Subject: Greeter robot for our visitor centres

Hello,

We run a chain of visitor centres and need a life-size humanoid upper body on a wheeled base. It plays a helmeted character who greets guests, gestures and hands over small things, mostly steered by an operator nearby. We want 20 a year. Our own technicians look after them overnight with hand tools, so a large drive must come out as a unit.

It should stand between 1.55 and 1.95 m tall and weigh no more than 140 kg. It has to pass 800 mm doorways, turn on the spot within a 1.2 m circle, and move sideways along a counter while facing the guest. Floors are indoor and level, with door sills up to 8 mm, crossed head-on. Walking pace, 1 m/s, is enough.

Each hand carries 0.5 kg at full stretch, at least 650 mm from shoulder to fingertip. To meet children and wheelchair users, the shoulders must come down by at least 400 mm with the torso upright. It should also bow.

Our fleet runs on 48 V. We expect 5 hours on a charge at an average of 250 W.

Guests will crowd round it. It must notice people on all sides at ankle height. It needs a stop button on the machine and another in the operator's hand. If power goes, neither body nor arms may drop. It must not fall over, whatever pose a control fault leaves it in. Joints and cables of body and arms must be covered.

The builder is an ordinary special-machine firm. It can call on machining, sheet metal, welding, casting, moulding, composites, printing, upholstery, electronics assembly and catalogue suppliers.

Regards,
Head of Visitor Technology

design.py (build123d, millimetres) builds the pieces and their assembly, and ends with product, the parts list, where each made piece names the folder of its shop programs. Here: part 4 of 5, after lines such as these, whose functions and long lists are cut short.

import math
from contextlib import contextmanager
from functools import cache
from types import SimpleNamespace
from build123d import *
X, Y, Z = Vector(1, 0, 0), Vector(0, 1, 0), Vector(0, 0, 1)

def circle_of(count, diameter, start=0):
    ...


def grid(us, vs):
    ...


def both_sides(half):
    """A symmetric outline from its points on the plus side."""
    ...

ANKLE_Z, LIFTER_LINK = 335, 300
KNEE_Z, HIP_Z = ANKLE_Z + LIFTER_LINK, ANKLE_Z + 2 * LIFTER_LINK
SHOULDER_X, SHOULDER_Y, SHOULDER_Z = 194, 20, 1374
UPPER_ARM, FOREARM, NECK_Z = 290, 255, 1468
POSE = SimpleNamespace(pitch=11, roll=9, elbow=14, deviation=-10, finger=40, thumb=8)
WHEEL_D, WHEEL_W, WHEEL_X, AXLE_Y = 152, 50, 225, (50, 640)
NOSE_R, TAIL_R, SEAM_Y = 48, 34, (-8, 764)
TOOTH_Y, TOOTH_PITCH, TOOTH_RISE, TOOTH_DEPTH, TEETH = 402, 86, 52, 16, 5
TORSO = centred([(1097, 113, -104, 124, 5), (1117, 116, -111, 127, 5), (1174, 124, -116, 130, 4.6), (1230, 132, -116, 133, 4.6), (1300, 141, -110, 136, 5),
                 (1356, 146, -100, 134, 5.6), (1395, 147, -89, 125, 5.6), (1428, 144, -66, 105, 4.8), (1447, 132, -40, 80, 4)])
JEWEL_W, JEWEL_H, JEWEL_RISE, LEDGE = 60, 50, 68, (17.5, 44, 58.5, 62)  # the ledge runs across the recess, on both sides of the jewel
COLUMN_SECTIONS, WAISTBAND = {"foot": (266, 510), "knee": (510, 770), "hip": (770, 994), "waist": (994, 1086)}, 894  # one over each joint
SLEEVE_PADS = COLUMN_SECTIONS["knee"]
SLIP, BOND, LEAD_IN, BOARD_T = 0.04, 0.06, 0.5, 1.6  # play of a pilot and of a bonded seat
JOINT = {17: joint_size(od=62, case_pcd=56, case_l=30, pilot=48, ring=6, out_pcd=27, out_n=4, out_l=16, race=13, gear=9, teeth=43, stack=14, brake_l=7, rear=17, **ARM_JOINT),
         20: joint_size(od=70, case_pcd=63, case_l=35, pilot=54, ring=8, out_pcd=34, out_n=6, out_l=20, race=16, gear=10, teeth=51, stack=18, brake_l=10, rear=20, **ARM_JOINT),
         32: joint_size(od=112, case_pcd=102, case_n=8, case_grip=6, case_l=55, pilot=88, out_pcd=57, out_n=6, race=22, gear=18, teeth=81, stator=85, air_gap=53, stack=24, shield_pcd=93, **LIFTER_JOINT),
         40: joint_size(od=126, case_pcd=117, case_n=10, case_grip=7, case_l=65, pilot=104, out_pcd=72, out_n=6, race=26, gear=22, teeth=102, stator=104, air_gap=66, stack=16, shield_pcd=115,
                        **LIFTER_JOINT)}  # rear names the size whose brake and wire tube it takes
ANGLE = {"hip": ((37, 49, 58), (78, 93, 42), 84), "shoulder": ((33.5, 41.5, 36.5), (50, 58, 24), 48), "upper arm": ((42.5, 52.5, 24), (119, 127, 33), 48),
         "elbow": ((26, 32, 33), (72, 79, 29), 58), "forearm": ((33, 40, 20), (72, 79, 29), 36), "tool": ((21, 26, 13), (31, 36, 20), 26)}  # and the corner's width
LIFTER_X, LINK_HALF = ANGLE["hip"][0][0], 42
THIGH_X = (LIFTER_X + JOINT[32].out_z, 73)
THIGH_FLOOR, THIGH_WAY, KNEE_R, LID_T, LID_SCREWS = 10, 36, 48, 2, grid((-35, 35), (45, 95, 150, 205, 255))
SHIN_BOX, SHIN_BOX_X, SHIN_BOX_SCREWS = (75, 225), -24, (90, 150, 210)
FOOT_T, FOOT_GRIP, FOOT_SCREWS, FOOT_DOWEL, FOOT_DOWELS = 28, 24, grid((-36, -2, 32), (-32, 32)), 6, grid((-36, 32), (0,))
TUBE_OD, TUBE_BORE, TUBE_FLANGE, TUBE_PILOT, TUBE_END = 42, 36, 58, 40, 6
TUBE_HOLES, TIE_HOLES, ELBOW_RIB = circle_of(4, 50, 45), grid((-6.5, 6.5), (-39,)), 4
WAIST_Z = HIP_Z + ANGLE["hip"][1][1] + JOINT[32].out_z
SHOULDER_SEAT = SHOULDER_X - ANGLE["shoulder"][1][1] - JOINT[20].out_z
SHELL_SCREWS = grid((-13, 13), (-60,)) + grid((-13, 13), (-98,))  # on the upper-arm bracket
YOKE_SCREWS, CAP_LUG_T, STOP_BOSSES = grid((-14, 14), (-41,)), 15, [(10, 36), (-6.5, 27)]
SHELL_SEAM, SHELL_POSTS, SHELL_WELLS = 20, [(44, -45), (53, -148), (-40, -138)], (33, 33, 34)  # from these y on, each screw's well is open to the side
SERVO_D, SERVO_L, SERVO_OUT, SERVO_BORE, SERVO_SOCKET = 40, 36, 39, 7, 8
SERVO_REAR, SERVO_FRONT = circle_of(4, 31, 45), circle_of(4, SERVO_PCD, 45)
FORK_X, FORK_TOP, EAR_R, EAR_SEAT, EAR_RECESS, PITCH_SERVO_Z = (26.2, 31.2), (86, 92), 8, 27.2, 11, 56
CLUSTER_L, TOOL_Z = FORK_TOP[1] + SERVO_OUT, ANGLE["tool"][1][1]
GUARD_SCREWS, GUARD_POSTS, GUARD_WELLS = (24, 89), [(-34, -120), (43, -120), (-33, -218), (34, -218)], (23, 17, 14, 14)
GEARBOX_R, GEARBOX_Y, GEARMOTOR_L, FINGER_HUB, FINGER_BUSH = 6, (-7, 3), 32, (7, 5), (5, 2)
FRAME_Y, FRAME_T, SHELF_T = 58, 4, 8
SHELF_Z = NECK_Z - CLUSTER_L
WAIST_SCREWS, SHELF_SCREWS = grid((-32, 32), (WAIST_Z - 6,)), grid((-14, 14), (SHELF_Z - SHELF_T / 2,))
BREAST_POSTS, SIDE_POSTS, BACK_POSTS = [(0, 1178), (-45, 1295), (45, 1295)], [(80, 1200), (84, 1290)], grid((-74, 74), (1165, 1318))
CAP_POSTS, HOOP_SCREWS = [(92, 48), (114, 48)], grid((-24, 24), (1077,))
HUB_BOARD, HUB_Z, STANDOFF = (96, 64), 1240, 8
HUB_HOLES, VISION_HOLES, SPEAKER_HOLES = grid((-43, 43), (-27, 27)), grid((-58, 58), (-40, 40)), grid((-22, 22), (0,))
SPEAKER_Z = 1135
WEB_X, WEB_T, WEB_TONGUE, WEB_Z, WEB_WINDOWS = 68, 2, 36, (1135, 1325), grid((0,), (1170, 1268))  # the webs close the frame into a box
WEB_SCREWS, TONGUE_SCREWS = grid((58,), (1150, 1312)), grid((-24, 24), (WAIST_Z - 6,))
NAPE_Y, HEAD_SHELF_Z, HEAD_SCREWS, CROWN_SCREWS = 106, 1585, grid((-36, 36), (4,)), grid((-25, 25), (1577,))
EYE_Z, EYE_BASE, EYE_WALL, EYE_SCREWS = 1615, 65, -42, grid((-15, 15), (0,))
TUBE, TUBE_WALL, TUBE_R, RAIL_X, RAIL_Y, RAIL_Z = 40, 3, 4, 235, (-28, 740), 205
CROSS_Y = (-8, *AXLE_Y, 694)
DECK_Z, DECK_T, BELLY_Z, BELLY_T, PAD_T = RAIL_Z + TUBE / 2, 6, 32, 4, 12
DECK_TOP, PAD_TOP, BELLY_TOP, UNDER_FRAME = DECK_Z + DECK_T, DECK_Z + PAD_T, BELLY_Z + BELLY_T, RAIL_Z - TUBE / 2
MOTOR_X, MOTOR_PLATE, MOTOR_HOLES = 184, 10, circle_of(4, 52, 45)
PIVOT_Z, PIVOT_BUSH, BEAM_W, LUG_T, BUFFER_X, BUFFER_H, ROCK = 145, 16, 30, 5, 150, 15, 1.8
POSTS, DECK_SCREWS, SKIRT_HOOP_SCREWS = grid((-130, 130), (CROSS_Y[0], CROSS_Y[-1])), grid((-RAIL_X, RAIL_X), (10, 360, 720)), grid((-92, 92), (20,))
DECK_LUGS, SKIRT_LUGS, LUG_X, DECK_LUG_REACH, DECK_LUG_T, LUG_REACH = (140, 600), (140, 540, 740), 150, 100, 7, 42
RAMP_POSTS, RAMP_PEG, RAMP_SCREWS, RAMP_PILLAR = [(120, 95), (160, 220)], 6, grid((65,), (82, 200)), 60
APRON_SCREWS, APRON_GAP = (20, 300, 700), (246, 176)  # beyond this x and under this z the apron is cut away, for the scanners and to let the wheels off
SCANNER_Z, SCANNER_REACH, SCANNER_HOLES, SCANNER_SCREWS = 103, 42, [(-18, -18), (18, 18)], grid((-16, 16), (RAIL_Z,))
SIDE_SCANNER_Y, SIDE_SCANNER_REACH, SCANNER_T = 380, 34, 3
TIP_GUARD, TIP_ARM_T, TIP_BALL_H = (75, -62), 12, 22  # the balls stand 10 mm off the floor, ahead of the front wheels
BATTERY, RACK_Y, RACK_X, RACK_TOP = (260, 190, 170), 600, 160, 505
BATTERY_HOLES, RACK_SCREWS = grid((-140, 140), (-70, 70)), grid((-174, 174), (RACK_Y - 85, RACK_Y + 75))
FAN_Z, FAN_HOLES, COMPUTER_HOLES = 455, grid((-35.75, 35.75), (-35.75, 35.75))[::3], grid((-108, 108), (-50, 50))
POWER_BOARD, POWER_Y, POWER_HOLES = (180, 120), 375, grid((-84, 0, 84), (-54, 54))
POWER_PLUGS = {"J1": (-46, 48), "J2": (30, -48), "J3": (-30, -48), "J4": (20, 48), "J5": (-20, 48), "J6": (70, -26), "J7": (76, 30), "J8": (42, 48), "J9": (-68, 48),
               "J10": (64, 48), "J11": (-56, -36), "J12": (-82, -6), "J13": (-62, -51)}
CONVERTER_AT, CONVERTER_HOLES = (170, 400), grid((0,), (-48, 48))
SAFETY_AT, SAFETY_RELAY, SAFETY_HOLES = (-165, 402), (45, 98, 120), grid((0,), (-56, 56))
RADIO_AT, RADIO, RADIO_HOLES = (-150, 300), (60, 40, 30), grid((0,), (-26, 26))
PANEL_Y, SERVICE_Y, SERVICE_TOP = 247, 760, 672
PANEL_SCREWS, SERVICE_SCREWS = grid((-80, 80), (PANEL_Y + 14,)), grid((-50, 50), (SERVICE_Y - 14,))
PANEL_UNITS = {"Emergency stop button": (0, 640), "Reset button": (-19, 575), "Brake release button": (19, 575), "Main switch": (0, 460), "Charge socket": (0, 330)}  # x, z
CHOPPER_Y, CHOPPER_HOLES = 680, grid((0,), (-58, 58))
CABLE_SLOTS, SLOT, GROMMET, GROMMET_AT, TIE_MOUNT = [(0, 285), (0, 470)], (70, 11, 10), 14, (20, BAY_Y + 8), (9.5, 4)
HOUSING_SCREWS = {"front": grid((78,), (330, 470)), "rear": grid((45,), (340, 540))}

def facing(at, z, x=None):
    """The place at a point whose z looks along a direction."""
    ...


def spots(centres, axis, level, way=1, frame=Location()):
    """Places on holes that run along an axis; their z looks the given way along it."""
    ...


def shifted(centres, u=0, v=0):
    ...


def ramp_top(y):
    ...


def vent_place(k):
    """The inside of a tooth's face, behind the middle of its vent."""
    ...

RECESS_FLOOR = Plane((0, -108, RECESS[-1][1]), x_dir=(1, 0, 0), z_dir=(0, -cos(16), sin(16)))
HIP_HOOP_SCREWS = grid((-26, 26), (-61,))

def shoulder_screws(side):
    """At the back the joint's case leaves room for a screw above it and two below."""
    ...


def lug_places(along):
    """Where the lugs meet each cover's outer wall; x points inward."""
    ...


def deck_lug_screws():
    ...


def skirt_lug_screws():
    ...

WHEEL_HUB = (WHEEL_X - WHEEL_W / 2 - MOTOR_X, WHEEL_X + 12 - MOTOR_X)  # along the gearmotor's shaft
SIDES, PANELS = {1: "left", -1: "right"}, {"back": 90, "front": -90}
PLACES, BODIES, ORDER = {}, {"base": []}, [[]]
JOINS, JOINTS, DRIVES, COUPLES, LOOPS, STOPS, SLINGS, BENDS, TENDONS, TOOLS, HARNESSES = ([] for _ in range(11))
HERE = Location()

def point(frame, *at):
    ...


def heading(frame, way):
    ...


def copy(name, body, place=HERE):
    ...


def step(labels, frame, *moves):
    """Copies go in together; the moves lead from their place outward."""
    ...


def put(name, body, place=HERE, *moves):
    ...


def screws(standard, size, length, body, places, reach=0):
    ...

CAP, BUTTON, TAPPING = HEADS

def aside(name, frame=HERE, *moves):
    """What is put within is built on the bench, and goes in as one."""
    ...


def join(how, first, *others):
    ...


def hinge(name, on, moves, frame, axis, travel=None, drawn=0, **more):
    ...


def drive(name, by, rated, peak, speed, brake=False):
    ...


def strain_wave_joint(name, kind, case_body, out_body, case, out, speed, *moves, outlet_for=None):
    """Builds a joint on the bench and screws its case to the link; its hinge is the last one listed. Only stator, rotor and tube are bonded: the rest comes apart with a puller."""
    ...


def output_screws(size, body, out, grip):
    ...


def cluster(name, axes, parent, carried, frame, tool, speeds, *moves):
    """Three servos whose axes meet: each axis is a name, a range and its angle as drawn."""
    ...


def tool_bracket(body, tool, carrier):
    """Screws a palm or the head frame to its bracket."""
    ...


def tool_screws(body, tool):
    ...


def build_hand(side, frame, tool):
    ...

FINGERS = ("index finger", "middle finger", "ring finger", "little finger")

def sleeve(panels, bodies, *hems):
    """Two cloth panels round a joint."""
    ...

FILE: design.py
def build_arm(side):
    name, out = SIDES[side], X * side
    yoke, upper, twist, fore, fork = (f"{name} {link}" for link in ("shoulder", "upper arm", "arm tube", "forearm", "wrist fork"))
    pitched = Pos(side * SHOULDER_X, SHOULDER_Y, SHOULDER_Z) * Rot(-POSE.pitch, 0, 0)
    rolled = pitched * Rot(0, -side * POSE.roll, 0)
    bent = rolled * Pos(0, 0, -UPPER_ARM) * Rot(-POSE.elbow, 0, 0)
    wrist = bent * Pos(0, 0, -FOREARM)
    hand = wrist * Rot(-POSE.deviation, 0, 0)
    at = SimpleNamespace(yoke=pitched * facing((0, 0, 0), out, Y), upper=rolled * facing((0, 0, 0), Z, Y), elbow=rolled * facing((0, 0, -UPPER_ARM), -Z, out),
                         fore=bent * facing((0, 0, 0), Z, out), tool=hand * facing((0, 0, 0), Z, out))
    roll_seat, elbow_seat = (facing((ANGLE[link][0][0], 0, 0), X, -Z) for link in ("shoulder", "elbow"))
    pitch_out, twist_at = at.yoke * Pos(0, 0, SHOULDER_SEAT - SHOULDER_X), at.upper * facing((0, 0, -ANGLE["upper arm"][1][0]), -Z, X)
    inner, outer, _ = ANGLE["elbow"][1]
    tube_at = facing((0, 0, -outer), -Z, X)
    arm = SimpleNamespace(name=name, side=side, at=at)

    hinge(f"{name} shoulder pitch", "torso", yoke, pitched, -X, (-50, 170), POSE.pitch)
    arm.pitch = strain_wave_joint(f"{name} shoulder pitch", 20, "torso", yoke, facing((side * SHOULDER_SEAT, SHOULDER_Y, SHOULDER_Z), out, -Z), pitch_out, 120, Z * -14, X * -100)
    arm.yoke = put("Shoulder yoke", yoke, at.yoke, Z * 30)
    output_screws(20, yoke, pitch_out, 8)
    hinge(f"{name} shoulder roll", yoke, upper, pitched, Y * -side, (0, 110), POSE.roll)
    arm.roll = strain_wave_joint(f"{name} shoulder roll", 20, yoke, upper, at.yoke * roll_seat, at.upper * roll_seat, 120, Z * -14, X * -90)
    with aside(upper, at.upper, X * 110):
        arm.upper = put("Upper arm bracket", upper, at.upper)
        hinge(f"{name} arm twist", upper, twist, rolled, Z * side, (-90, 90))
        arm.twist = strain_wave_joint(f"{name} arm twist", 17, upper, twist, twist_at, twist_at, 150, Z * -160)
        upper_tube = put("Upper arm tube", twist, at.elbow * tube_at * Rot(0, 0, 90 - 90 * side), Z * -20)
        output_screws(17, twist, twist_at, TUBE_END - 2)
    output_screws(20, upper, at.upper * roll_seat, 6)
    arm.elbow_bracket = put("Elbow bracket", twist, at.elbow, Z * 20)
    screws(CAP, 4, 12, twist, spots(TUBE_HOLES, "z", -inner, 1, at.elbow))
    hinge(f"{name} elbow", twist, fore, bent, -X, (0, 135), POSE.elbow)  # of the bare arm; with the forearm guard on, the controller ends it at 110
    arm.elbow = strain_wave_joint(f"{name} elbow", 17, twist, fore, at.elbow * elbow_seat, at.fore * elbow_seat, 150, Z * -12, X * -80, outlet_for="Elbow")
    with aside(fore, at.fore, X * 90):
        fore_tube = put("Forearm tube", fore, at.fore * tube_at)
        arm.wrist = cluster(f"{name} wrist", [(f"{name} forearm twist", (-90, 90), 0), (f"{name} wrist pitch", (-35, 35), 0), (f"{name} wrist deviation", (-35, 35), side * POSE.deviation)],
                            fore, f"{name} hand", wrist * Rot(0, 0, 90 * side), at.tool, (180, 120, 120), Z * -20)
        screws(CAP, 2.5, 8, fore, spots(SERVO_FRONT, "z", CLUSTER_L + TUBE_END - 2, 1, wrist))
        arm.fore_bracket = put("Forearm bracket", fore, at.fore, Z * 20)
        screws(CAP, 4, 12, fore, spots(TUBE_HOLES, "z", -inner, 1, at.fore))
    output_screws(17, fore, at.fore * elbow_seat, 4)
    arm.hand = build_hand(side, hand, at.tool)
    cloth = sleeve([(f"Arm sleeve {panel} {name}", rolled) for panel in ("outer", "inner")], (twist, fore), upper_tube, fore_tube)
    put(f"Upper arm shell back {name}", upper, rolled, Y * 70)
    screws(BUTTON, 3, 10, upper, spots([c for c in SHELL_SCREWS if c[0] * side > 0], "y", ANGLE["upper arm"][0][1] + 4, 1, rolled))
    with aside(f"{name} arm shell", rolled, Y * -130):
        join("glue", put(f"Upper arm shell front {name}", upper, rolled), put(f"Armpit cloth {name}", upper, rolled, Y * 90))
    screws(TAPPING, 2.2, 9.5, upper, spots([(side * x, z) for x, z in SHELL_POSTS], "y", SHELL_SEAM + 4, 1, rolled))
    step([copy(f"Shoulder cap {name}", yoke)], pitched, Z * 110)
    screws(BUTTON, 3, 20, yoke, spots(YOKE_SCREWS, "x", ANGLE["shoulder"][0][1] + CAP_LUG_T, 1, at.yoke))
    guard = put(f"Forearm guard back {name}", fork, bent, Y * 70)
    screws(BUTTON, 3, 8, fork, spots(grid((0,), GUARD_SCREWS), "y", FORK_X[1] + 3.5, 1, wrist))
    front = put(f"Forearm guard front {name}", fork, bent, Y * -70)
    screws(TAPPING, 2.2, 9.5, fork, spots([(side * x, z) for x, z in GUARD_POSTS], "y", 4, 1, bent))
    sleeve([(f"Cuff panel {half}", wrist) for half in SIDES.values()], (fork, f"{name} hand"), arm.hand.palm, guard, front)
    BENDS.extend([panel, half] for panel in cloth for half in (guard, front))
    return arm


def wheel(name, body, side, y):
    frame = facing((side * MOTOR_X, y, WHEEL_D / 2), X * side, Y * side)
    hand = SIDES[-side if y == AXLE_Y[0] else side]  # the four rollers on the floor form a diamond
    unit = step([copy("Wheel gearmotor", body, frame), copy("Wheel gearmotor shaft", name, frame)], frame, Z * -4, Y * -80)
    screws(CAP, 5, 16, body, spots(MOTOR_HOLES, "z", MOTOR_PLATE, 1, frame))
    tyre = put(f"Mecanum wheel {hand}", name, frame * Pos(0, 0, WHEEL_X - MOTOR_X), Z * 60)
    put("Wheel washer", name, frame * Pos(0, 0, WHEEL_HUB[1]), Z * 30)
    screws(CAP, 5, 16, name, [frame * Pos(0, 0, WHEEL_HUB[1] + 3)])
    hinge(name, body, name, Pos(side * WHEEL_X, y, WHEEL_D / 2), X)
    drive(name, unit, 12, 30, 900, True)
    return SimpleNamespace(name=name, side=side, y=y, motor=unit[0], tyre=tyre)


def unit_on(name, body, place, centres, size, length):
    label = put(name, body, place, Z * 40)
    screws(BUTTON, size, length, body, spots(centres, "z", 2, 1, place))
    return label


def board_on(name, body, place, centres, length):
    step([copy("Board spacer", body, p) for p in spots(centres, "z", 0, 1, place)], place, Z * 10)
    label = put(name, body, place * Pos(0, 0, STANDOFF), Z * 30)
    screws(BUTTON, 3, length, body, spots(centres, "z", STANDOFF + BOARD_T, 1, place))
    return label


def clinch_nuts(sheet, places, body="base"):
    join("press", sheet, *step([copy("Clinch nut M4", body, place) for place in places], places[0], Z * 6))


def rivet_nuts(size, tube, places):
    join("stake", tube, *step([copy(f"Rivet nut M{size}", "base", place) for place in places], places[0], Z * 14))


def panel_unit(name, place, thread):
    label = put(name, "base", place, Z * 40)
    put(f"Panel nut M{thread}", "base", place * Pos(0, 0, -6), Z * -30)
    return label

def scanner(tube, face, reach, way):
    """A scanner on its bracket, which hangs on the outer (way -1) or inner (1) face of a tube."""
    place, (seat, heads) = face * Pos(0, -reach, SCANNER_Z), (-SCANNER_T, 0)[::way]
    rivet_nuts(4, tube, spots(SCANNER_SCREWS, "y", seat, way, face))
    put("Scanner bracket", "base", face, Y * way * 70)
    screws(BUTTON, 4, 12, "base", spots(SCANNER_SCREWS, "y", heads, way, face))
    label = put("Laser scanner", "base", place, Y * -60)
    screws(BUTTON, 3, 8, "base", spots(SCANNER_HOLES, "z", -SCANNER_T, -1, place))
    return label, place


def build_chassis():
    base, front, rear = SimpleNamespace(), *AXLE_Y
    base.crosses = crosses = step([copy("Cross member", "base", Pos(0, y, RAIL_Z) * Rot(0, 0, 180 * (k % 2))) for k, y in enumerate(CROSS_Y)], HERE)
    rails = {side: put("Frame side tube", "base", Pos(side * RAIL_X, 0, RAIL_Z), X * side * 30) for side in SIDES}
    for side, rail in rails.items():  # MIG fillet welds throughout
        join("weld", rail, *crosses)
        join("weld", crosses[1], put("Front motor plate", "base", facing((side * MOTOR_X, front, WHEEL_D / 2), X * side, Y * side), Y * -30))
        join("weld", crosses[0], put("Tip guard arm", "base", Pos(side * TIP_GUARD[0], 0), Z * -30))
        join("weld", crosses[2], put("Pivot lug", "base", facing((0, rear + side * TUBE / 2, PIVOT_Z), Y * side, X * -side), Y * -60))
    base.pad = put("Lifter pad", "base", Pos(0, 0, DECK_Z), Z * 30)
    join("weld", base.pad, *crosses[:2])
    for side, rail in rails.items():
        rivet_nuts(5, rail, spots([at for at in DECK_SCREWS if at[0] * side > 0], "z", DECK_Z))
        rivet_nuts(4, rail, spots(grid(APRON_SCREWS, (RAIL_Z,)), "x", side * (RAIL_X + TUBE / 2), side))
    base.wheels = [wheel(f"front {hand} wheel", "base", side, front) for side, hand in SIDES.items()]
    pivot = Pos(0, rear, PIVOT_Z)
    hinge("axle rock", "base", "rear axle", pivot, Y, (-ROCK, ROCK), holds_by="load")  # it rocks when a sill lifts a wheel
    with aside("rear axle", HERE, Z * -120):
        beam = put("Axle beam", "rear axle", pivot)
        join("weld", beam, *(put("Rear motor plate", "rear axle", facing((side * MOTOR_X, rear, WHEEL_D / 2), X * side, Y * side), Z * 20) for side in SIDES))
        join("press", beam, put("Pivot bush", "rear axle", pivot * Rot(90, 0, 0), Z * 50))
        for side, hand in SIDES.items():
            buffer = put("Axle buffer", "rear axle", pivot * Pos(side * BUFFER_X, 0, TUBE / 2), Z * 20)
            join("glue", beam, buffer)
            STOPS.append({"joint": "axle rock", "at": -side * ROCK, "between": [buffer, crosses[2]]})
            base.wheels.append(wheel(f"rear {hand} wheel", "rear axle", side, rear))
    put("Axle pivot bolt", "base", pivot * facing((0, -TUBE / 2 - LUG_T, 0), -Y, X), Z * 70)
    put("Axle pivot nut", "base", pivot * facing((0, TUBE / 2 + LUG_T, 0), Y, X), Z * 20)
    for x, y in POSTS:
        join("weld", crosses[CROSS_Y.index(y)], copy("Belly post", "base", Pos(x, y, BELLY_TOP)))
    ORDER[0].insert(1, {"put": BODIES["base"][-len(POSTS):], "from": [0, 0, -1], "travel": 20})
    inside = RAIL_X - TUBE / 2 - SCANNER_T
    base.scanners = [scanner(crosses[0], Pos(0, CROSS_Y[0] - TUBE / 2), SCANNER_REACH, -1), scanner(crosses[-1], Pos(0, CROSS_Y[-1] + TUBE / 2) * Rot(0, 0, 180), SCANNER_REACH, -1)]
    base.side_scanners = [scanner(rail, Pos(side * inside, SIDE_SCANNER_Y) * Rot(0, 0, 90 * side), SIDE_SCANNER_REACH, 1) for side, rail in rails.items()]
    for side, hand in SIDES.items():
        put(f"Apron {hand}", "base", HERE, X * side * 240)
        screws(BUTTON, 4, 12, "base", spots(grid(APRON_SCREWS, (RAIL_Z,)), "x", side * (RAIL_X + TUBE / 2 + 2), side))
    base.deck = put("Deck plate", "base", Pos(0, 0, DECK_Z), Z * 40)
    step([copy("Edge grommet", "base", Pos(*at, DECK_Z)) for at in CABLE_SLOTS], HERE, Z * 12)
    screws(BUTTON, 5, 16, "base", spots(DECK_SCREWS, "z", DECK_TOP))
    base.battery = unit_on("Battery", "base", Pos(0, RACK_Y, DECK_TOP), BATTERY_HOLES, 5, 8)
    base.board = board_on("Power board", "base", Pos(0, POWER_Y, DECK_TOP), POWER_HOLES, 16)
    base.converter = unit_on("Converter", "base", Pos(*CONVERTER_AT, DECK_TOP), CONVERTER_HOLES, 4, 8)
    base.safety = unit_on("Safety relay", "base", Pos(*SAFETY_AT, DECK_TOP), SAFETY_HOLES, 4, 8)
    base.radio = unit_on("Radio stop receiver", "base", Pos(*RADIO_AT, DECK_TOP), RADIO_HOLES, 4, 8)
    with aside("rack", HERE, Z * 200):
        base.rack = put("Rack", "base")
        clinch_nuts(base.rack, spots(shifted(COMPUTER_HOLES, 0, RACK_Y), "z", RACK_TOP - 2, -1))
        for side in SIDES:
            clinch_nuts(base.rack, spots(shifted(FAN_HOLES, RACK_Y, FAN_Z), "x", side * (RACK_X - 2), -side))
    screws(BUTTON, 4, 8, "base", spots(RACK_SCREWS, "z", DECK_TOP + 2))
    base.computer = unit_on("Control computer", "base", Pos(0, RACK_Y, RACK_TOP), COMPUTER_HOLES, 4, 6)
    base.fans = []
    for side in SIDES:
        place = facing((side * (RACK_X + 7.5) - 7.5, RACK_Y, FAN_Z), X, Y)
        base.fans.append(put("Fan", "base", place, Z * side * 30))
        screws(BUTTON, 4, 20, "base", spots(FAN_HOLES, "z", 7.5 + side * 7.5, side, place))
    put("Front panel", "base", HERE, Z * 40)
    screws(BUTTON, 4, 8, "base", spots(PANEL_SCREWS, "z", DECK_TOP + 2))
    with aside("service panel", HERE, Y * 220):
        base.panel = put("Service panel", "base")
        clinch_nuts(base.panel, spots(shifted(CHOPPER_HOLES, 0, CHOPPER_Y), "z", SERVICE_TOP - 2, -1))
        put("Cable grommet", "base", Pos(*GROMMET_AT, SERVICE_TOP), Z * 10)
        base.controls = {name: panel_unit(name, facing((x, SERVICE_Y, z), Y, X), 22) for name, (x, z) in PANEL_UNITS.items()}
        base.chopper = unit_on("Brake chopper", "base", Pos(0, CHOPPER_Y, SERVICE_TOP), CHOPPER_HOLES, 4, 6)
    screws(BUTTON, 4, 8, "base", spots(SERVICE_SCREWS, "z", DECK_TOP + 2))
    return base


def build_lifter(base):
    lifter = SimpleNamespace()
    ankle, knee, hip = (facing((LIFTER_X, 0, z), X, Z * way) for z, way in ((ANKLE_Z, 1), (KNEE_Z, -1), (HIP_Z, 1)))
    lower, upper, waist = Pos(0, 0, ANKLE_Z), Pos(0, 0, KNEE_Z), facing((0, 0, WAIST_Z), -Z, X)
    join("press", base.pad, *step([copy("Pedestal dowel", "base", Pos(*at, PAD_TOP - 10)) for at in FOOT_DOWELS], HERE, Z * 20))
    lifter.foot = put("Lifter pedestal", "base", lower, Z * 40)
    screws(CAP, 8, 35, "base", spots(FOOT_SCREWS, "z", PAD_TOP + FOOT_GRIP))
    lifter.hoop = put("Sleeve hoop bottom", "base", HERE, Z * 160)
    screws(BUTTON, 4, 12, "base", spots(SKIRT_HOOP_SCREWS, "z", PAD_TOP + 4))
    with aside("lower link", HERE, X * -5, Z * 130):
        lifter.shin = put("Lower link", "lower link", lower)
        # In work the middle joint turns twice as far as the lower one, which keeps the body over the wheels; in any other pose the base may tip 5 degrees onto its guards, which hold it only on paper
        hinge("lower lifter pitch", "base", "lower link", lower, X, (0, 75))
        lifter.ankle = strain_wave_joint("lower lifter pitch", 40, "lower link", "base", ankle, ankle, 20, Z * -50)
        hinge("middle lifter pitch", "lower link", "upper link", upper, -X, (0, 150))
        lifter.knee = strain_wave_joint("middle lifter pitch", 40, "lower link", "upper link", knee, knee, 40, Z * -50)
        lifter.box = put("Lower link box", "lower link", lower, X * -30)
        for side in SIDES:
            screws(BUTTON, 4, 8, "lower link", spots(grid((LIFTER_X + 6,), SHIN_BOX_SCREWS), "y", side * (LINK_HALF + 2), side, lower))
    output_screws(40, "base", ankle, THIGH_FLOOR)
    lifter.link = put("Upper link", "upper link", upper, X * 20)
    output_screws(40, "upper link", knee, THIGH_FLOOR)
    with aside("hip", HERE, X * -20):
        with aside("waist"):
            put("Waist plate", "torso", Pos(0, 0, WAIST_Z))
            hinge("waist yaw", "hip", "torso", Pos(0, 0, WAIST_Z), Z, (-90, 90))
            lifter.waist = strain_wave_joint("waist yaw", "32 waist", "torso", "hip", waist, waist, 90, Z * -30)
        lifter.bracket = put("Hip bracket", "hip", facing((0, 0, HIP_Z), -Z, X), Z * 20)
        output_screws(32, "hip", waist, ANGLE["hip"][1][1] - ANGLE["hip"][1][0])
        hinge("waist pitch", "upper link", "hip", Pos(0, 0, HIP_Z), X, (-10, 75))
        lifter.hip = strain_wave_joint("waist pitch", 32, "hip", "upper link", hip, hip, 45, Z * -18, X * -130)
        lifter.hip_hoop = put("Sleeve hoop hip", "hip", HERE, X * 5, Z * -150)
        screws(BUTTON, 4, 12, "hip", spots([(y, HIP_Z - z) for y, z in HIP_HOOP_SCREWS], "x", ANGLE["hip"][0][1] + 4))
    output_screws(32, "upper link", hip, THIGH_FLOOR)
    lifter.lid = put("Upper link lid", "upper link", upper, X * 20)
    screws(BUTTON, 4, 8, "upper link", spots(LID_SCREWS, "x", THIGH_X[1] + LID_T, 1, upper))
    return lifter


def build_torso():
    torso, outside = SimpleNamespace(), FRAME_Y + FRAME_T
    with aside("torso front", HERE, Y * -60):
        torso.front = put("Torso front plate", "torso", Pos(0, -outside, 0))
        torso.hub = board_on("Hub board", "torso", facing((0, -FRAME_Y, HUB_Z), Y, -X), HUB_HOLES, 14)
    torso.back = put("Torso back plate", "torso", Pos(0, FRAME_Y, 0), Y * 30)
    for side, hand in SIDES.items():
        screws(BUTTON, 5, 12, "torso", spots(WAIST_SCREWS, "y", side * outside, side))
        put(f"Shoulder plate {hand}", "torso", Pos(side * SHOULDER_SEAT, 0, SHOULDER_Z), X * side * 20)
        turn = Rot(0, 0, 90 - 90 * side)
        with aside(f"{hand} web", turn, X * 70):
            web = put("Torso web", "torso", turn)
            for way in SIDES:
                clinch_nuts(web, spots(WEB_SCREWS, "y", way * (FRAME_Y - WEB_T), -way, turn), "torso")
        screws(BUTTON, 5, 10, "torso", spots(TONGUE_SCREWS, "x", WEB_X + WEB_T, 1, turn))
    for side in SIDES:
        screws(BUTTON, 4, 10, "torso", spots(shoulder_screws(side) + both_sides(WEB_SCREWS), "y", side * outside, side))
    return torso


def build_head():
    frame = Pos(0, 0, NECK_Z) * Rot(0, 180, 0)
    tool = frame * facing((0, 0, 0), Z, -Y)
    with aside("neck on its shelf", HERE, Z * 140):
        shelf = put("Neck shelf", "torso", Pos(0, 0, SHELF_Z))
        neck = cluster("neck", [("neck yaw", (-70, 70), 0), ("neck pitch", (-35, 35), 0), ("neck roll", (-20, 20), 0)], "torso", "head", frame, tool, (180, 180, 180), Z * -20)
        screws(CAP, 2.5, 8, "torso", spots(SERVO_FRONT, "z", SHELF_Z - 3, -1))
    for side in SIDES:
        screws(BUTTON, 4, 10, "torso", spots(SHELF_SCREWS, "y", side * (FRAME_Y + FRAME_T), side))
    with aside("head frame", HERE, Y * -10, Z * 60):
        carrier = put("Head frame", "head")
        tool_bracket("head", tool, carrier)
        eyes = facing((0, EYE_WALL, EYE_Z), -Y, X)
        neck.shelf, neck.carrier, neck.camera = shelf, carrier, put("Stereo camera", "head", eyes, Z * 20)
        screws(BUTTON, 3, 8, "head", spots(EYE_SCREWS, "z", -4, -1, eyes))
    tool_screws("head", tool)
    sleeve([("Neck sleeve panel", Rot(0, 0, turn)) for turn in (0, 180)], ("neck fork", "head"), neck.fork, carrier)
    with aside("helmet", HERE, Z * 60, Y * -28, Z * 120):
        join("glue", put("Helmet", "head"), put("Visor", "head", HERE, Y * 48, Z * 220))
    screws(TAPPING, 3.5, 13, "head", spots(HEAD_SCREWS, "z", HEAD_SHELF_Z + 8))
    put("Helmet crown", "head", HERE, Z * 130)
    screws(TAPPING, 3.5, 13, "head", spots(CROWN_SCREWS, "y", NAPE_Y + 4))
    return neck


def fit_body_covers(lifter):
    hoops = []
    for turn in (Rot(0, 0, 0), Rot(0, 0, 180)):
        hoops.append(put("Sleeve hoop waist", "torso", turn, Y * 80))
        screws(BUTTON, 3, 8, "torso", spots(HOOP_SCREWS, "y", FRAME_Y + FRAME_T + 4, 1, turn))
    links, pads = ("base", "lower link", "upper link", "hip"), []
    for link, z, carrier in zip(links[1:], SLEEVE_PADS, (lifter.shin, lifter.lid)):
        pads.append(put(f"{link.split()[0].title()} sleeve pad", link, Pos(0, 0, z), X * 20))
        join("glue", carrier, pads[-1])
    # The sections are sewn into one sleeve, which the pads hold only at its side: what the knee takes up at the front, ankle and hip give back
    hems = (lifter.hoop, *pads, lifter.hip_hoop)
    cloth = [sleeve([(f"Column sleeve {name} {panel}", HERE) for panel in PANELS], links[k:k + 2], *hems[k:k + 2]) for k, name in enumerate(list(COLUMN_SECTIONS)[:-1])]
    for foot, knee, hip in zip(*cloth):
        join("sew", knee, foot, hip)
    for (back, _), pieces in ((cloth[0], (lifter.link, lifter.lid)), (cloth[2], (lifter.shin, lifter.box))):  # in the deepest crouch the links press the cloth between them
        BENDS.extend([back, piece] for piece in pieces)
    for panel, half in zip(sleeve([("Waist sleeve panel", Rot(0, 0, turn)) for turn in (0, 180)], ("hip", "torso"), lifter.hip_hoop), hoops):
        join("glue", panel, half)  # by hook-and-loop tape
    with aside("breastplate", HERE, Y * -200):
        join("glue", put("Breastplate", "torso"), put("Chest jewel", "torso", RECESS_FLOOR.location * Pos(0, JEWEL_RISE, 0), Z * 30))
    step([copy(f"Chest side {hand}", "torso") for hand in SIDES.values()], HERE, Y * -200)
    screws(TAPPING, 3.5, 13, "torso", spots(BREAST_POSTS + both_sides(SIDE_POSTS), "y", -FRAME_Y), 400)
    computer = unit_on("Vision computer", "torso", facing((0, FRAME_Y + FRAME_T, HUB_Z), Y, X), VISION_HOLES, 4, 6)
    speaker = unit_on("Speaker", "torso", facing((0, FRAME_Y + FRAME_T, SPEAKER_Z), Y, X), SPEAKER_HOLES, 3, 6)
    put("Back cover", "torso", HERE, Y * 120)
    screws(BUTTON, 4, 8, "torso", spots(BACK_POSTS, "y", FRAME_Y + FRAME_T + 4))
    step([copy(f"Shoulder top {hand}", "torso") for hand in SIDES.values()], HERE, Z * 25)
    screws(TAPPING, 3.5, 13, "torso", spots(both_sides(CAP_POSTS), "z", TORSO[-1][0] + 4), 40)
    return computer, speaker


def cover(name, place, lug, places, way):
    with aside(f"{name.lower()} {len(PLACES.get(name, [])) + 1}", HERE, way * 130):
        shell = put(name, "base", place)
        join("glue", shell, *(put(lug, "base", p, X * 110) for p in places))


def fit_base_covers():
    for name, at, way in [("Deck side cover left", 1, X), ("Deck side cover right", -1, -X), ("Deck nose", "nose", -Y), ("Deck tail", "tail", Y)]:
        cover(name, HERE, "Deck lug", lug_places(DECK_LUGS)[at], way)
    screws(BUTTON, 4, 12, "base", spots(deck_lug_screws(), "z", DECK_TOP + DECK_LUG_T), 200)
    for side, hand in SIDES.items():
        step([copy("Cover pillar", "base", Pos(side * x, y, DECK_TOP)) for x, y in RAMP_SCREWS], HERE, Z * 90, X * side * 260)
        put(f"Deck top cover {hand}", "base", HERE, Z * 80, X * side * 200)
        screws(BUTTON, 4, 25, "base", [Pos(side * x, y, ramp_top(y + 8)) for x, y in RAMP_SCREWS])
    for side, hand in SIDES.items():
        with aside(f"{hand} housing", HERE, Z * 60, X * side * 260):
            shell = put(f"Rear housing {hand}", "base")
            for (end, centres), way in zip(HOUSING_SCREWS.items(), (1, -1)):
                join("glue", shell, *(put(f"Housing lug {end}", "base", Pos(0, 0, z) * Rot(0, 90 - 90 * side, 0), Y * way * 60) for _, z in centres))
            for k in range(TEETH):
                (x, y, z), (u, v, _) = vent_place(k)
                join("glue", shell, put("Vent screen", "base", facing((side * x, y, z), (side * u, v, 0), Z), Z * 20))
    screws(TAPPING, 3.5, 13, "base", spots(both_sides(HOUSING_SCREWS["front"]), "y", PANEL_Y - 1, -1), 90)
    screws(TAPPING, 3.5, 13, "base", spots(both_sides(HOUSING_SCREWS["rear"]), "y", SERVICE_Y))
    put("Belly plate", "base", Pos(0, 0, BELLY_Z), Z * -40)
    screws(BUTTON, 6, 12, "base", spots(POSTS, "z", BELLY_Z, -1))
    step([copy("Tip guard ball", "base", Pos(*at, BELLY_Z)) for at in both_sides([TIP_GUARD])], HERE, Z * -20)
    for name, place, at, way in [("Skirt side", HERE, 1, X), ("Skirt side", Pos(0, sum(SEAM_Y)) * Rot(0, 0, 180), -1, -X), ("Skirt nose", HERE, "nose", -Y), ("Skirt tail", HERE, "tail", Y)]:
        cover(name, place, "Skirt lug", lug_places(SKIRT_LUGS)[at], way)
    screws(TAPPING, 3.5, 13, "base", spots(skirt_lug_screws(), "z", BELLY_Z, -1))


def build_robot():
    base = build_chassis()
    lifter, torso = build_lifter(base), build_torso()
    arms = [build_arm(side) for side in SIDES]
    neck = build_head()
    torso.computer, torso.speaker = fit_body_covers(lifter)
    fit_base_covers()
    wire_robot(base, lifter, torso, arms, neck)
    return base


# ================================================================ cables
# Rails, with their fuses
#   VBAT         48 V, 30 A    battery, over the main switch. The charge socket goes to the pack's own charge port, and is dead from that side
#   DRIVE        48 V, 30 A    two relays in series, each held by one delayed contact of the safety relay. Behind them 12 ohms charge the drivers,
#                              and a third relay bridges the resistor
#   CHOPPER      48 V, 4 A     from DRIVE: the brake chopper
#   +48V_WHEEL   48 V, 7.5 A   from DRIVE, one to each gearmotor (4.2 A rated), which has its own driver, encoder and brake
#   +48V         48 V, 15 A    from DRIVE: the trunk, on doubled wires through the four lifter joints to the hub board. There 6 A, slow and on doubled
#                              wires, go to each arm and 2 A to the neck; the elbow's board gives 2 A to wrist and hand (1.5 A rated)
#   +48V_ON      48 V, 4 A     not cut by a stop: the converter, 2 A to the stop circuit (CONTROL), and 1 A up the trunk to the vision computer
#   +12V         12 V, 10 A    converter: control computer, which feeds and reads the four scanners (USB) and the fans
#   +6V          6 V, 3.5 A    on each hand board: six finger motors, each limited to 0.43 A and with its encoder on one six-wire lead
# Stop button, radio stop and the charger's pilot contact each open both channels of the safety relay. That tells the computer at once, which brings all drives
# to rest, and cuts DRIVE after 1 s, which closes the brakes. Only the reset button starts it again, and only if the mirror contacts show all three relays open.
# While the brake release button is held, the wheels are free.
# Each strain wave joint has its own board, with the bridge for its stator, the switch for its brake, an optical motor encoder and a magnetic output encoder.
# Wrist and neck servos have theirs built in. Supply and CAN pass from drive to drive through the hollow shafts. Wheels and trunk have a CAN bus each from
# the control computer, the arms and the neck from the vision computer; they end on the power, hub and hand boards and in the last neck servo.
BUS = ("+48V", "GND", "CANH", "CANL")
ARM_NETS = ("+48V", "+48V", "GND", "GND", "CANH", "CANL")
TRUNK_NETS = (*ARM_NETS, "+48V_VISION")
VISION_NETS = ("+48V_VISION", "GND", *(line + branch for branch in ("", "_LEFT", "_NECK", "_RIGHT") for line in BUS[2:]))
CONTROL_NETS = {"J9": ("S12", "RESET", "CONTROL", "FREE", "PILOT"), "J10": ("S11", "STOP1", "S21", "STOP2"), "J11": ("GND", "CANH", "CANL", "CANH_WHEELS", "CANL_WHEELS", "RUN", "GND"),
                "J12": ("CONTROL", "GND", "S11", "S12", "S21", "S22", "S34", "CONTROL", "RUNNING", "CONTROL", "COIL1", "CONTROL", "COIL2"),
                "J13": ("CONTROL", "GND", "STOP1", "RADIO1", "STOP2", "RADIO2")}  # service panel, stop button, computer, safety relay, radio stop
COLOURS, SIGNAL_COLOURS = {"+": "red", "GND": "black", "CANH": "yellow", "CANL": "green"}, ("orange", "blue", "white", "brown", "violet", "grey")
TRUNK = [("AWG18", 7.5)] * 4 + [("AWG22", 0.05)] * 2 + [("AWG22", 0.5)]
ARM_BUS, WHEEL_BUS = [("AWG22", 3)] * 4 + [("AWG26", 0.05)] * 2, [("AWG18", 5)] * 2 + [("AWG22", 0.05)] * 2 + [("AWG22", 0.15)]
SERVO_BUS, SIGNAL = [("AWG24", 1.5)] * 2 + [("AWG26", 0.05)] * 2, [("AWG24", 0.6)]
FREE_LENGTHS = {"battery": [140, 280, 175], "stop button": [330, 320], "service panel": [330, 125, 100, 80, 120, 260], "charge socket": [115], "safety relay": [255], "radio stop": [90],
                "brake chopper": [410, 165], "CAN": [405], "front wheel": [150, 80, 195], "rear wheel": [155, 200], "front scanner": [105, 215, 150, 515], "rear scanner": [105, 168, 460],
                "left scanner": [170, 465], "right scanner": [170, 535], "lifter feed": [150, 135, 200, 190, 24], "lower link": [115, 115], "upper link": [24, 220, 145, 220, 24],
                "hip": [65, 165, 24], "waist": [135], "neck feed": [205], "vision supply": [155], "arm feed": [125], "shoulder": [14, 115, 38], "upper arm": [14, 130, 27],
                "elbow feed": [14, 210, 50], "wrist feed": [17, 120, 205], "hand feed": [125, 29],
                "converter input": [100], "converter output": [390], "fan": [200], "neck first jumper": [60], "neck second jumper": [80], "speaker": [50], "camera": [140, 265, 53],
                "wrist first jumper": [60], "wrist second jumper": [80], "index finger lead": [27], "middle finger lead": [21], "ring finger lead": [18], "little finger lead": [24], "thumb lead": [55],
                "thumb swing lead": [50], "lower lifter pitch stator": [145], "lower lifter pitch brake": [130], "middle lifter pitch stator": [145], "middle lifter pitch brake": [130], "waist pitch stator": [145],
                "waist pitch brake": [130], "waist yaw stator": [145], "waist yaw brake": [130], "shoulder pitch stator": [85], "shoulder pitch brake": [75],
                "shoulder roll stator": [85], "shoulder roll brake": [75], "arm twist stator": [82], "elbow stator": [82], "arm twist brake": [75], "elbow brake": [75]}


def socket(board, ref, **more):
    return {"board": board, "ref": ref, **more}


def terminal(on, by, frame, at, out, row, **more):
    return {"on": on, "by": by, "at": point(frame, *at), "out": heading(frame, out), "row": heading(frame, row), **more}


def tied(on, frame, at, along):
    return {"tie": on, "at": point(frame, *at), "along": heading(frame, along)}


def mounted(on, at, along, face, bundle=4, path=()):
    """A tie mount that is stuck on a face."""
    return on, facing(at, face, along), bundle, path


def fit_mount(on, place, path, after, steps):
    """Puts a tie mount into the order, next after a step."""
    for k, each in enumerate(steps):
        if after in each.get("put", ()):
            mount = copy("Cable tie mount", next(body for body, labels in BODIES.items() if on in labels), place)
            steps.insert(k + 1, {"put": [mount], **({"path": [heading(place, m) for m in path]} if path else {"from": heading(place, Z), "travel": 8})})
            join("glue", mount, on)
            return mount
        if mount := fit_mount(on, place, path, after, each.get("steps", [])):
            return mount


def over(frame, *points):
    return [point(frame, *p) for p in points]


def harness(name, after, first, way, last, cover="twisted", branches=(), **contents):
    """One run from end to end; its way is points, ties and tie mounts. Branches, each with its points and its end, leave at the last hold."""
    holds, lengths = {}, iter(FREE_LENGTHS.get(name, FREE_LENGTHS.get(name.replace("left ", "").replace("right ", ""), ())))
    via = ["a", next(lengths, 0)]
    for stop in way:
        if isinstance(stop, tuple):
            on, place, bundle, path = stop
            after = fit_mount(on, place, path, after, ORDER[0])
            stop = tied(after, place, (0, 0, TIE_MOUNT[1] + bundle / 2 + 0.2), X)
        if isinstance(stop, dict):
            holds[hold := f"h{len(holds) + 1}"] = stop
            via += [hold, next(lengths, 0)]
        else:
            via.append(stop)
    ends, runs = {"a": first, "b": last}, [[*via, "b"]]
    for key, (points, end) in zip("cd", branches):
        ends[key] = end
        runs.append([hold, next(lengths, 0), *points, key])
    HARNESSES.append({"name": name, "after": after, "ends": ends, "holds": holds, "runs": [{"via": run, **({"cover": cover} if cover else {})} for run in runs], **contents})


def wires(sizes, nets=BUS, pins=None, ends=None):
    """Pin to pin, unless the first end's pins or the far ends are given."""
    colour = lambda k, net: next((c for start, c in COLOURS.items() if net.startswith(start)), SIGNAL_COLOURS[k % len(SIGNAL_COLOURS)])
    return [[net, f"a.{pins[k] if pins else k + 1}", ends[k] if ends else f"b.{k + 1}", f"{size} PTFE {colour(k, net)}", amps] for k, (net, (size, amps)) in enumerate(zip(nets, sizes))]


def branch(nets, rail, bus=""):
    """A bus's nets as a board names them behind a fuse, and on a CAN line of their own."""
    return [f"{net}_{rail}" if net == "+48V" else f"{net}_{bus}" if bus and "CAN" in net else net for net in nets]


def fed_by(nets, rail, bus=""):
    return [net if own == net else f"{own}>{net}" for own, net in zip(branch(nets, rail, bus), nets)]


def inlet(joint):
    return socket(joint.board, "J1", out=heading(joint.case, X), fitted_in_place=True, keyed="only one plug reaches")


def outlet(joint):
    return socket(joint.board, "J2", out=heading(joint.case, (X + Y).normalized()), after=joint.board, fitted_in_place=True, keyed="only one plug reaches")


def hollow_shaft(joint, past=0):
    grip = {"by": joint.bush, "at": point(joint.case, 0, 0, joint.j.board_z), "along": heading(joint.case, Z)}
    return [grip, *over(joint.case, (0, 0, 0), (0, 0, joint.j.out_z + past))]


def wire_joint(joint):
    """The leads make half a turn in the end shield, so that they can be soldered before the board is seated."""
    j, case = joint.j, joint.case
    size, amps = ("AWG20", 5.2) if j.family == "Lifter" else ("AWG24", 3.1)
    loop = lambda start: over(case, *((*p, j.magnet_z - 1.5) for p in circle_of(12, j.cup - 7, start)[1:6]))
    harness(f"{joint.name} stator", joint.encoder, terminal(joint.stator, "lead", case, (*j.lead_holes[1], j.stator_z - j.stack), -Z, X), loop(270),
            socket(joint.board, "J3", out=heading(case, Z)), None, wires=wires([(size, amps)] * 3, "UVW"))
    harness(f"{joint.name} brake", joint.encoder, terminal(joint.brake, "lead", case, (0, j.brake_d / 2, j.magnet_z + 3), (Y - X).normalized(), Z), loop(90),
            socket(joint.board, "J4", out=heading(case, Z)), wires=wires([("AWG28", 0.2)] * 2, ("+48V", "BRAKE")))


def servo_socket(unit, side):
    return terminal(unit[0], "JST PH 4", unit[1], (0, side * (SERVO_D / 2 - 2), SERVO_SOCKET), Y * side, X, fitted_in_place=True, keyed="both sockets are alike")


def wire_cluster(c, after, source, way, nets):
    twist, pitch, roll = c.servos
    harness(f"{c.name} feed", after, source, [*way, *over(c.frame, (0, 0, 134), (0, 0, 92), (0, -8, 81), (0, -24, 83), (0, -30, 93))], servo_socket(twist, -1), wires=wires(SERVO_BUS, nets))
    harness(f"{c.name} first jumper", c.last, servo_socket(twist, 1), over(c.frame, (-2, 30, 92), (-14, 29, 64)), servo_socket(pitch, 1), "sleeve", wires=wires(SERVO_BUS))
    harness(f"{c.name} second jumper", c.last, servo_socket(pitch, -1), over(c.frame, (-16, -29, 48), (-8, -20, 31), (0, 2, 30)), servo_socket(roll, 1), "sleeve", wires=wires(SERVO_BUS))


def wire_hand(hand, c):
    frame, side = hand.frame, hand.side
    harness(f"{hand.name} hand feed", f"@{hand.name} hand", servo_socket(c.servos[2], -1),
            [*over(c.frame, (0, 18, -26.5), (0, 27, -18), (0, 28, -6), (0, 20, 0), (0, -24, 0)), tied(hand.bracket, hand.tool, (24.9, 0, -24), -Z),
             *over(hand.tool, (24.5, 0, -36), (22, 0, -43))], socket(hand.board, "J1", fitted_in_place=True), wires=wires(SERVO_BUS))
    leads = [(finger, motor, place, 1, []) for finger, (motor, place) in zip(FINGERS, hand.fingers)][::side]
    leads += [("thumb", *hand.thumb, -1, over(frame, (-side * 14, -24, -75), (-side * 5, -29, -63), (side * 5, -29.5, -60))),
              ("thumb swing", *hand.swing, side, over(frame, (0, 6, -54), (-side * 2, 20, -59), (side * 4, 29.5, -59)))][::side]
    for k, (name, motor, place, face, way) in enumerate(leads):
        harness(f"{hand.name} {name} lead", hand.board, terminal(motor, "lead", place, (face * GEARBOX_R, -2, GEARMOTOR_L - (3 if k < 4 else 5)), X * face, Y), way,
                socket(hand.board, f"J{k + 2}", keyed="only one plug reaches"), "sleeve" if name == "thumb" else None,
                wires=wires([("AWG30", 0.25)] * 6, (f"M{2 * k}", "+3V3", f"ENC{2 * k}", f"ENC{2 * k + 1}", "GND", f"M{2 * k + 1}")))


def wire_arm(arm, hub):
    name, at, side = arm.name, arm.at, arm.side
    harness(f"{name} arm feed", f"@{arm.pitch.name}", socket(hub, "J2" if side > 0 else "J3", keyed="only one plug reaches"), over(HERE, (side * 30, -15, 1264), (side * 48, 18, 1315)),
            inlet(arm.pitch), wires=wires(ARM_BUS, fed_by(ARM_NETS, name.upper(), name.upper())))
    harness(f"{name} shoulder", f"@{arm.roll.name}", outlet(arm.pitch),
            [*hollow_shaft(arm.pitch), *over(at.yoke, (-4, 0, -46)), mounted(arm.yoke, point(at.yoke, -18, 0, -ANGLE["shoulder"][1][0]), heading(at.yoke, -X), X * side, 2.4),
             *over(at.yoke, (-39, 0, -45))],
            inlet(arm.roll), wires=wires(ARM_BUS, ARM_NETS))
    harness(f"{name} upper arm", f"@{name} upper arm", outlet(arm.roll),
            [*hollow_shaft(arm.roll, 3), *over(at.upper, (50.2, 0, -10)), tied(arm.upper, at.upper, (50.2, 0, TIE_HOLES[0][1]), -Z), *over(at.upper, (48, 0, -47), (42, 0, -50))], inlet(arm.twist), wires=wires(ARM_BUS, ARM_NETS))
    harness(f"{name} elbow feed", f"@{arm.elbow.name}", outlet(arm.twist),
            [*hollow_shaft(arm.twist), *over(at.elbow, (0, 0, -110), (4, 0, -76)), mounted(arm.elbow.housing, point(at.elbow, -10, 0, -JOINT[17].od / 2), heading(at.elbow, -X), heading(at.elbow, -Z), 3.2),
             *over(at.elbow, (-32, 0, -48))], inlet(arm.elbow), wires=wires(ARM_BUS, ARM_NETS))
    wire_cluster(arm.wrist, f"@{name} forearm", outlet(arm.elbow),
                 [*hollow_shaft(arm.elbow, 5), tied(arm.fore_bracket, at.fore, (38.4, 0, TIE_HOLES[0][1]), -Z), *over(at.fore, (36, 0, -47), (30, 0, -50), (12, 0, -62), (0, 0, -95))],
                 fed_by(BUS, "WRIST"))
    wire_hand(arm.hand, arm.wrist)


def wire_lifter(lifter, base, hub):
    trunk, floor = wires(TRUNK, TRUNK_NETS), THIGH_X[0] + THIGH_FLOOR
    harness("lifter feed", "@lower link", socket(base.board, "J6"),
            [*over(HERE, (85, 335, 285), (115, 295, 250)), *(mounted(base.deck, (x, y, DECK_TOP), -Y, Z, 5) for x, y in ((118, 255), (100, 130))), *over(HERE, (104, 80, 246), (112, 20, 248), (85, 0, 248), (68, 0, 262)),
             mounted(lifter.foot, (floor, 0, 283), Z, X, 5), *hollow_shaft(lifter.ankle, 12)[::-1]], outlet(lifter.ankle), wires=trunk)
    harness("lower link", lifter.box, inlet(lifter.ankle), [*over(HERE, (-58, 0, 425)), tied(lifter.box, HERE, (SHIN_BOX_X - 3.7, 0, ANKLE_Z + LIFTER_LINK / 2), Z), *over(HERE, (-58, 0, 545))],
            inlet(lifter.knee), wires=trunk)
    harness("upper link", "@hip", outlet(lifter.knee), [*hollow_shaft(lifter.knee, 12), *(mounted(lifter.link, (floor, 0, z), Z, X, 5) for z in (KNEE_Z + 80, HIP_Z - 80)), *hollow_shaft(lifter.hip, 12)[::-1]],
            outlet(lifter.hip), wires=trunk)
    harness("hip", "@hip", inlet(lifter.hip), [*over(HERE, (-60, 0, 1010)), mounted(lifter.hip.housing, (-28, 0, HIP_Z + JOINT[32].od / 2), X, Z, 5, (Z * 3, X * -52, Z * 200)), *hollow_shaft(lifter.waist)[::-1]], outlet(lifter.waist), wires=trunk)
    harness("waist", "@torso front", inlet(lifter.waist), over(HERE, (76, 0, 1168), (40, -4, 1212)), socket(hub, "J1"), wires=trunk)


def wire_torso(torso, neck):
    port = lambda by, x, way: terminal(torso.computer, by, HERE, (x, 80, HUB_Z + way * 46), Z * way, X)
    wire_cluster(neck, "@neck on its shelf", socket(torso.hub, "J4"), over(HERE, (0, -20, 1264), (0, 0, 1310)), fed_by(BUS, "NECK", "NECK"))
    harness("vision supply", torso.computer, socket(torso.hub, "J5", keyed="only one plug reaches"), over(HERE, (-18, -10, 1220), (0, 45, 1178), (0, 70, 1177)),
            {**port("JST XH 10", 0, -1), "fitted_in_place": True}, wires=wires([("AWG24", 0.5)] * 2 + [("AWG26", 0.05)] * 8, VISION_NETS))
    harness("speaker", torso.speaker, port("JST PH 2", 25, -1), [], terminal(torso.speaker, "lead", HERE, (10, 72, SPEAKER_Z + 16), Z, X), "twisted", wires=wires([("AWG26", 0.8)] * 2, ("SPK+", "SPK-")))
    harness("camera", torso.computer, terminal(neck.camera, "lead", HERE, (40, EYE_WALL, EYE_Z), Y, Z),
            [*over(HERE, (32, 0, 1620), (8, 40, 1616)), tied(neck.carrier, HERE, (0, 51.7, HEAD_SHELF_Z - 6), -Z), *over(HERE, (0, 58, 1520), (0, 50, 1455), (0, 85, 1405)),
             mounted(torso.back, (0, FRAME_Y + FRAME_T, 1355), -Z, Y, 3)], port("USB-C", 0, 1), None, cables=[{"kind": "USB flex robot cable", "d": 3, "from": "a", "to": "b", "amps": 0.4}])

def wire_base(base):
    board = base.board
    port = lambda by, x: terminal(base.computer, by, HERE, (x, RACK_Y - 70, RACK_TOP + 25), -Y, X, keyed="only one plug reaches")
    rear = lambda name, pitch, up=0: terminal(base.controls[name], "ferrule", HERE, (PANEL_UNITS[name][0], SERVICE_Y - 30, PANEL_UNITS[name][1] + up), -Y, X, pitch=pitch)
    signals = lambda ref, **more: wires(SIGNAL * len(CONTROL_NETS[ref]), CONTROL_NETS[ref], **more)
    pair = lambda size, amps, net, pins=None: wires([(size, amps)] * 2, (net, "GND"), pins)
    lengths = FREE_LENGTHS.get("battery", (0, 0, 0))
    HARNESSES.append({"name": "battery", "after": "@service panel", "holds": {"y": {"at": [-46, 480, 420], "along": [0, -0.6, -0.8]}},
                      "ends": {"pack": terminal(base.battery, "XT60", HERE, (-46, 570, DECK_TOP + BATTERY[2]), Z, X), "switch": rear("Main switch", 10), "board": socket(board, "J1")},
                      "runs": [["pack", lengths[0], [-46, 535, 460], "y"], ["switch", lengths[1], [-25, 560, 470], "y"], ["y", lengths[2], "board"]],
                      "wires": [["PACK", "pack.2", "switch.1", "AWG12 silicone red", 30], ["VBAT", "switch.2", "board.2", "AWG12 silicone red", 30], ["GND", "pack.1", "board.1", "AWG12 silicone black", 30]]})
    harness("stop button", "@service panel", socket(board, "J10"), [*over(HERE, (105, 445, 450), (130, 490, 510)), mounted(base.rack, (130, 520, RACK_TOP), Y, Z), *over(HERE, (110, 610, 600), (20, 675, 638))],
            rear("Emergency stop button", 4), "braid", wires=signals("J10"))
    harness("service panel", "@service panel", socket(board, "J9"),
            [*over(HERE, (-105, 445, 450), (-130, 490, 510)), *(mounted(base.rack, (-130, y, RACK_TOP), Y, Z) for y in (520, 640)), {"at": [-70, 688, 555], "along": [1, 0, 0]}],
            rear("Reset button", 6), "braid", [(over(HERE, (0, 690, 575)), rear("Brake release button", 6)), (over(HERE, (-40, 712, 500), (-25, 708, 370)), rear("Charge socket", 6, 6))],
            wires=signals("J9", ends=("b.1", "b.2", "c.1", "c.2", "d.1")))
    harness("charge socket", "@service panel", terminal(base.battery, "XT30", HERE, (70, RACK_Y + BATTERY[1] / 2, 290), Y, X), over(HERE, (50, 728, 298), (15, 705, 318)), rear("Charge socket", 8, -4),
            wires=pair("AWG16", 8, "+CHARGE", (2, 1)))
    harness("safety relay", base.radio, socket(board, "J12"), over(HERE, (-95, 375, 360), (-135, 392, 410)),
            terminal(base.safety, "pluggable 3.81 13", HERE, (*SAFETY_AT, DECK_TOP + SAFETY_RELAY[2]), Z, Y), "braid", wires=signals("J12"))
    harness("radio stop", base.radio, socket(board, "J13"), over(HERE, (-78, 312, 275)), terminal(base.radio, "lead", HERE, (RADIO_AT[0] + RADIO[0] / 2, RADIO_AT[1], DECK_TOP + 20), X, Y), wires=signals("J13"))
    harness("brake chopper", "@service panel", socket(board, "J8"), [*over(HERE, (28, 440, 520), (22, 515, 572)), mounted(base.computer, (15, 550, RACK_TOP + 62), Y, Z), *over(HERE, (20, 597, 620), (20, 598, 672))],
            terminal(base.chopper, "lead", HERE, (20, CHOPPER_Y - 51, SERVICE_TOP + 10), -Y, X), wires=pair("AWG18", 2, "CHOPPER", (1, 3)))
    harness("converter input", base.converter, socket(board, "J7"), over(HERE, (100, 402, 282)), terminal(base.converter, "ferrule", HERE, (145, 400, 245), -X, Y, pitch=5), wires=pair("AWG20", 2.5, "+48V_ON"))
    harness("converter output", base.computer, terminal(base.converter, "ferrule", HERE, (170, 441, 245), Y, X, pitch=5), over(HERE, (160, 478, 300), (40, 475, 490)), port("JST VH 2", 5),
            wires=pair("AWG18", 5, "+12V"))
    harness("CAN", base.computer, socket(board, "J11"), over(HERE, (-45, 390, 470)), port("JST XH 7", -18), wires=signals("J11"))
    for k, w in enumerate(base.wheels, 1):
        ref = f"J{k + 1}"
        way, x = (1 if w.y < POWER_Y else -1), POWER_PLUGS[ref][0]
        slot = CABLE_SLOTS[way < 0][1]
        harness(w.name, board, socket(board, ref, keyed="all wheel outlets are alike"),
                [*over(HERE, (x, slot + way * 20, 282), (x, slot, DECK_TOP + 10), (x, slot - way * 6, DECK_Z - 8)),
                 *(mounted(base.deck, (w.side * 27, slot - way * run, DECK_Z), Y * -way, -Z, 4.6) for run in ((36, 110) if way > 0 else (36,)))],
                terminal(w.motor, "lead", HERE, (w.side * 30, w.y + way * 30, WHEEL_D / 2), Y * way, X), "braid", wires=wires(WHEEL_BUS, fed_by((*BUS, "FREE"), f"WHEEL{k}", "WHEELS")))
    usb, lead = [{"kind": "USB cable", "d": 4, "from": "a", "to": "b", "amps": 0.8}], lambda unit, place: terminal(unit, "lead", place, (25, 16, 15), X, Y)
    for (side, hand), (end_scanner, place), (side_scanner, seat), fan in zip(SIDES.items(), base.scanners, base.side_scanners, base.fans):
        riser = lambda x: over(HERE, (side * x, CABLE_SLOTS[1][1], DECK_TOP), (side * (x + 14), 490, 400), (side * x, 470, 505))
        cross = 0 if side > 0 else 3
        harness("front scanner" if side > 0 else "rear scanner", base.computer, lead(end_scanner, place),
                [*over(place, (50, 18, 42)), mounted(base.crosses[cross], (side * 48, CROSS_Y[cross], UNDER_FRAME), Y * side, -Z), [side * 48, AXLE_Y[side < 0] + side * 15, UNDER_FRAME - 7],
                 *(mounted(base.deck, (side * 48, y, DECK_Z), Y * side, -Z) for y in ((190, 335) if side > 0 else (540,))), *over(HERE, (side * 45, 470 - side * 40, 185)), *riser(42)],
                port("USB-A", side * 42), None, cables=usb)
        y = SIDE_SCANNER_Y + side * 50
        harness(f"{hand} scanner", base.computer, lead(side_scanner, seat), [[side * 195, y, 150], mounted(base.deck, (side * 125, y, DECK_Z), X * -side, -Z), [side * 70, 435 + side * 12, 190], *riser(60)],
                port("USB-A", side * 64), None, cables=usb)
        harness(f"{hand} fan", fan, terminal(fan, "lead", HERE, (side * (RACK_X + 7), RACK_Y - 40, FAN_Z + 25), -Y, Z), over(HERE, (side * 160, 490, 495), (side * 100, 488, 528)),
                port("JST XH 2", side * 85), wires=pair("AWG26", 0.2, "+12V"))


def wire_robot(base, lifter, torso, arms, neck):
    wire_base(base)
    wire_lifter(lifter, base, torso.hub)
    wire_torso(torso, neck)
    for arm in arms:
        wire_arm(arm, torso.hub)
    for joint in (lifter.ankle, lifter.knee, lifter.hip, lifter.waist, *(j for arm in arms for j in (arm.pitch, arm.roll, arm.twist, arm.elbow))):
        wire_joint(joint)
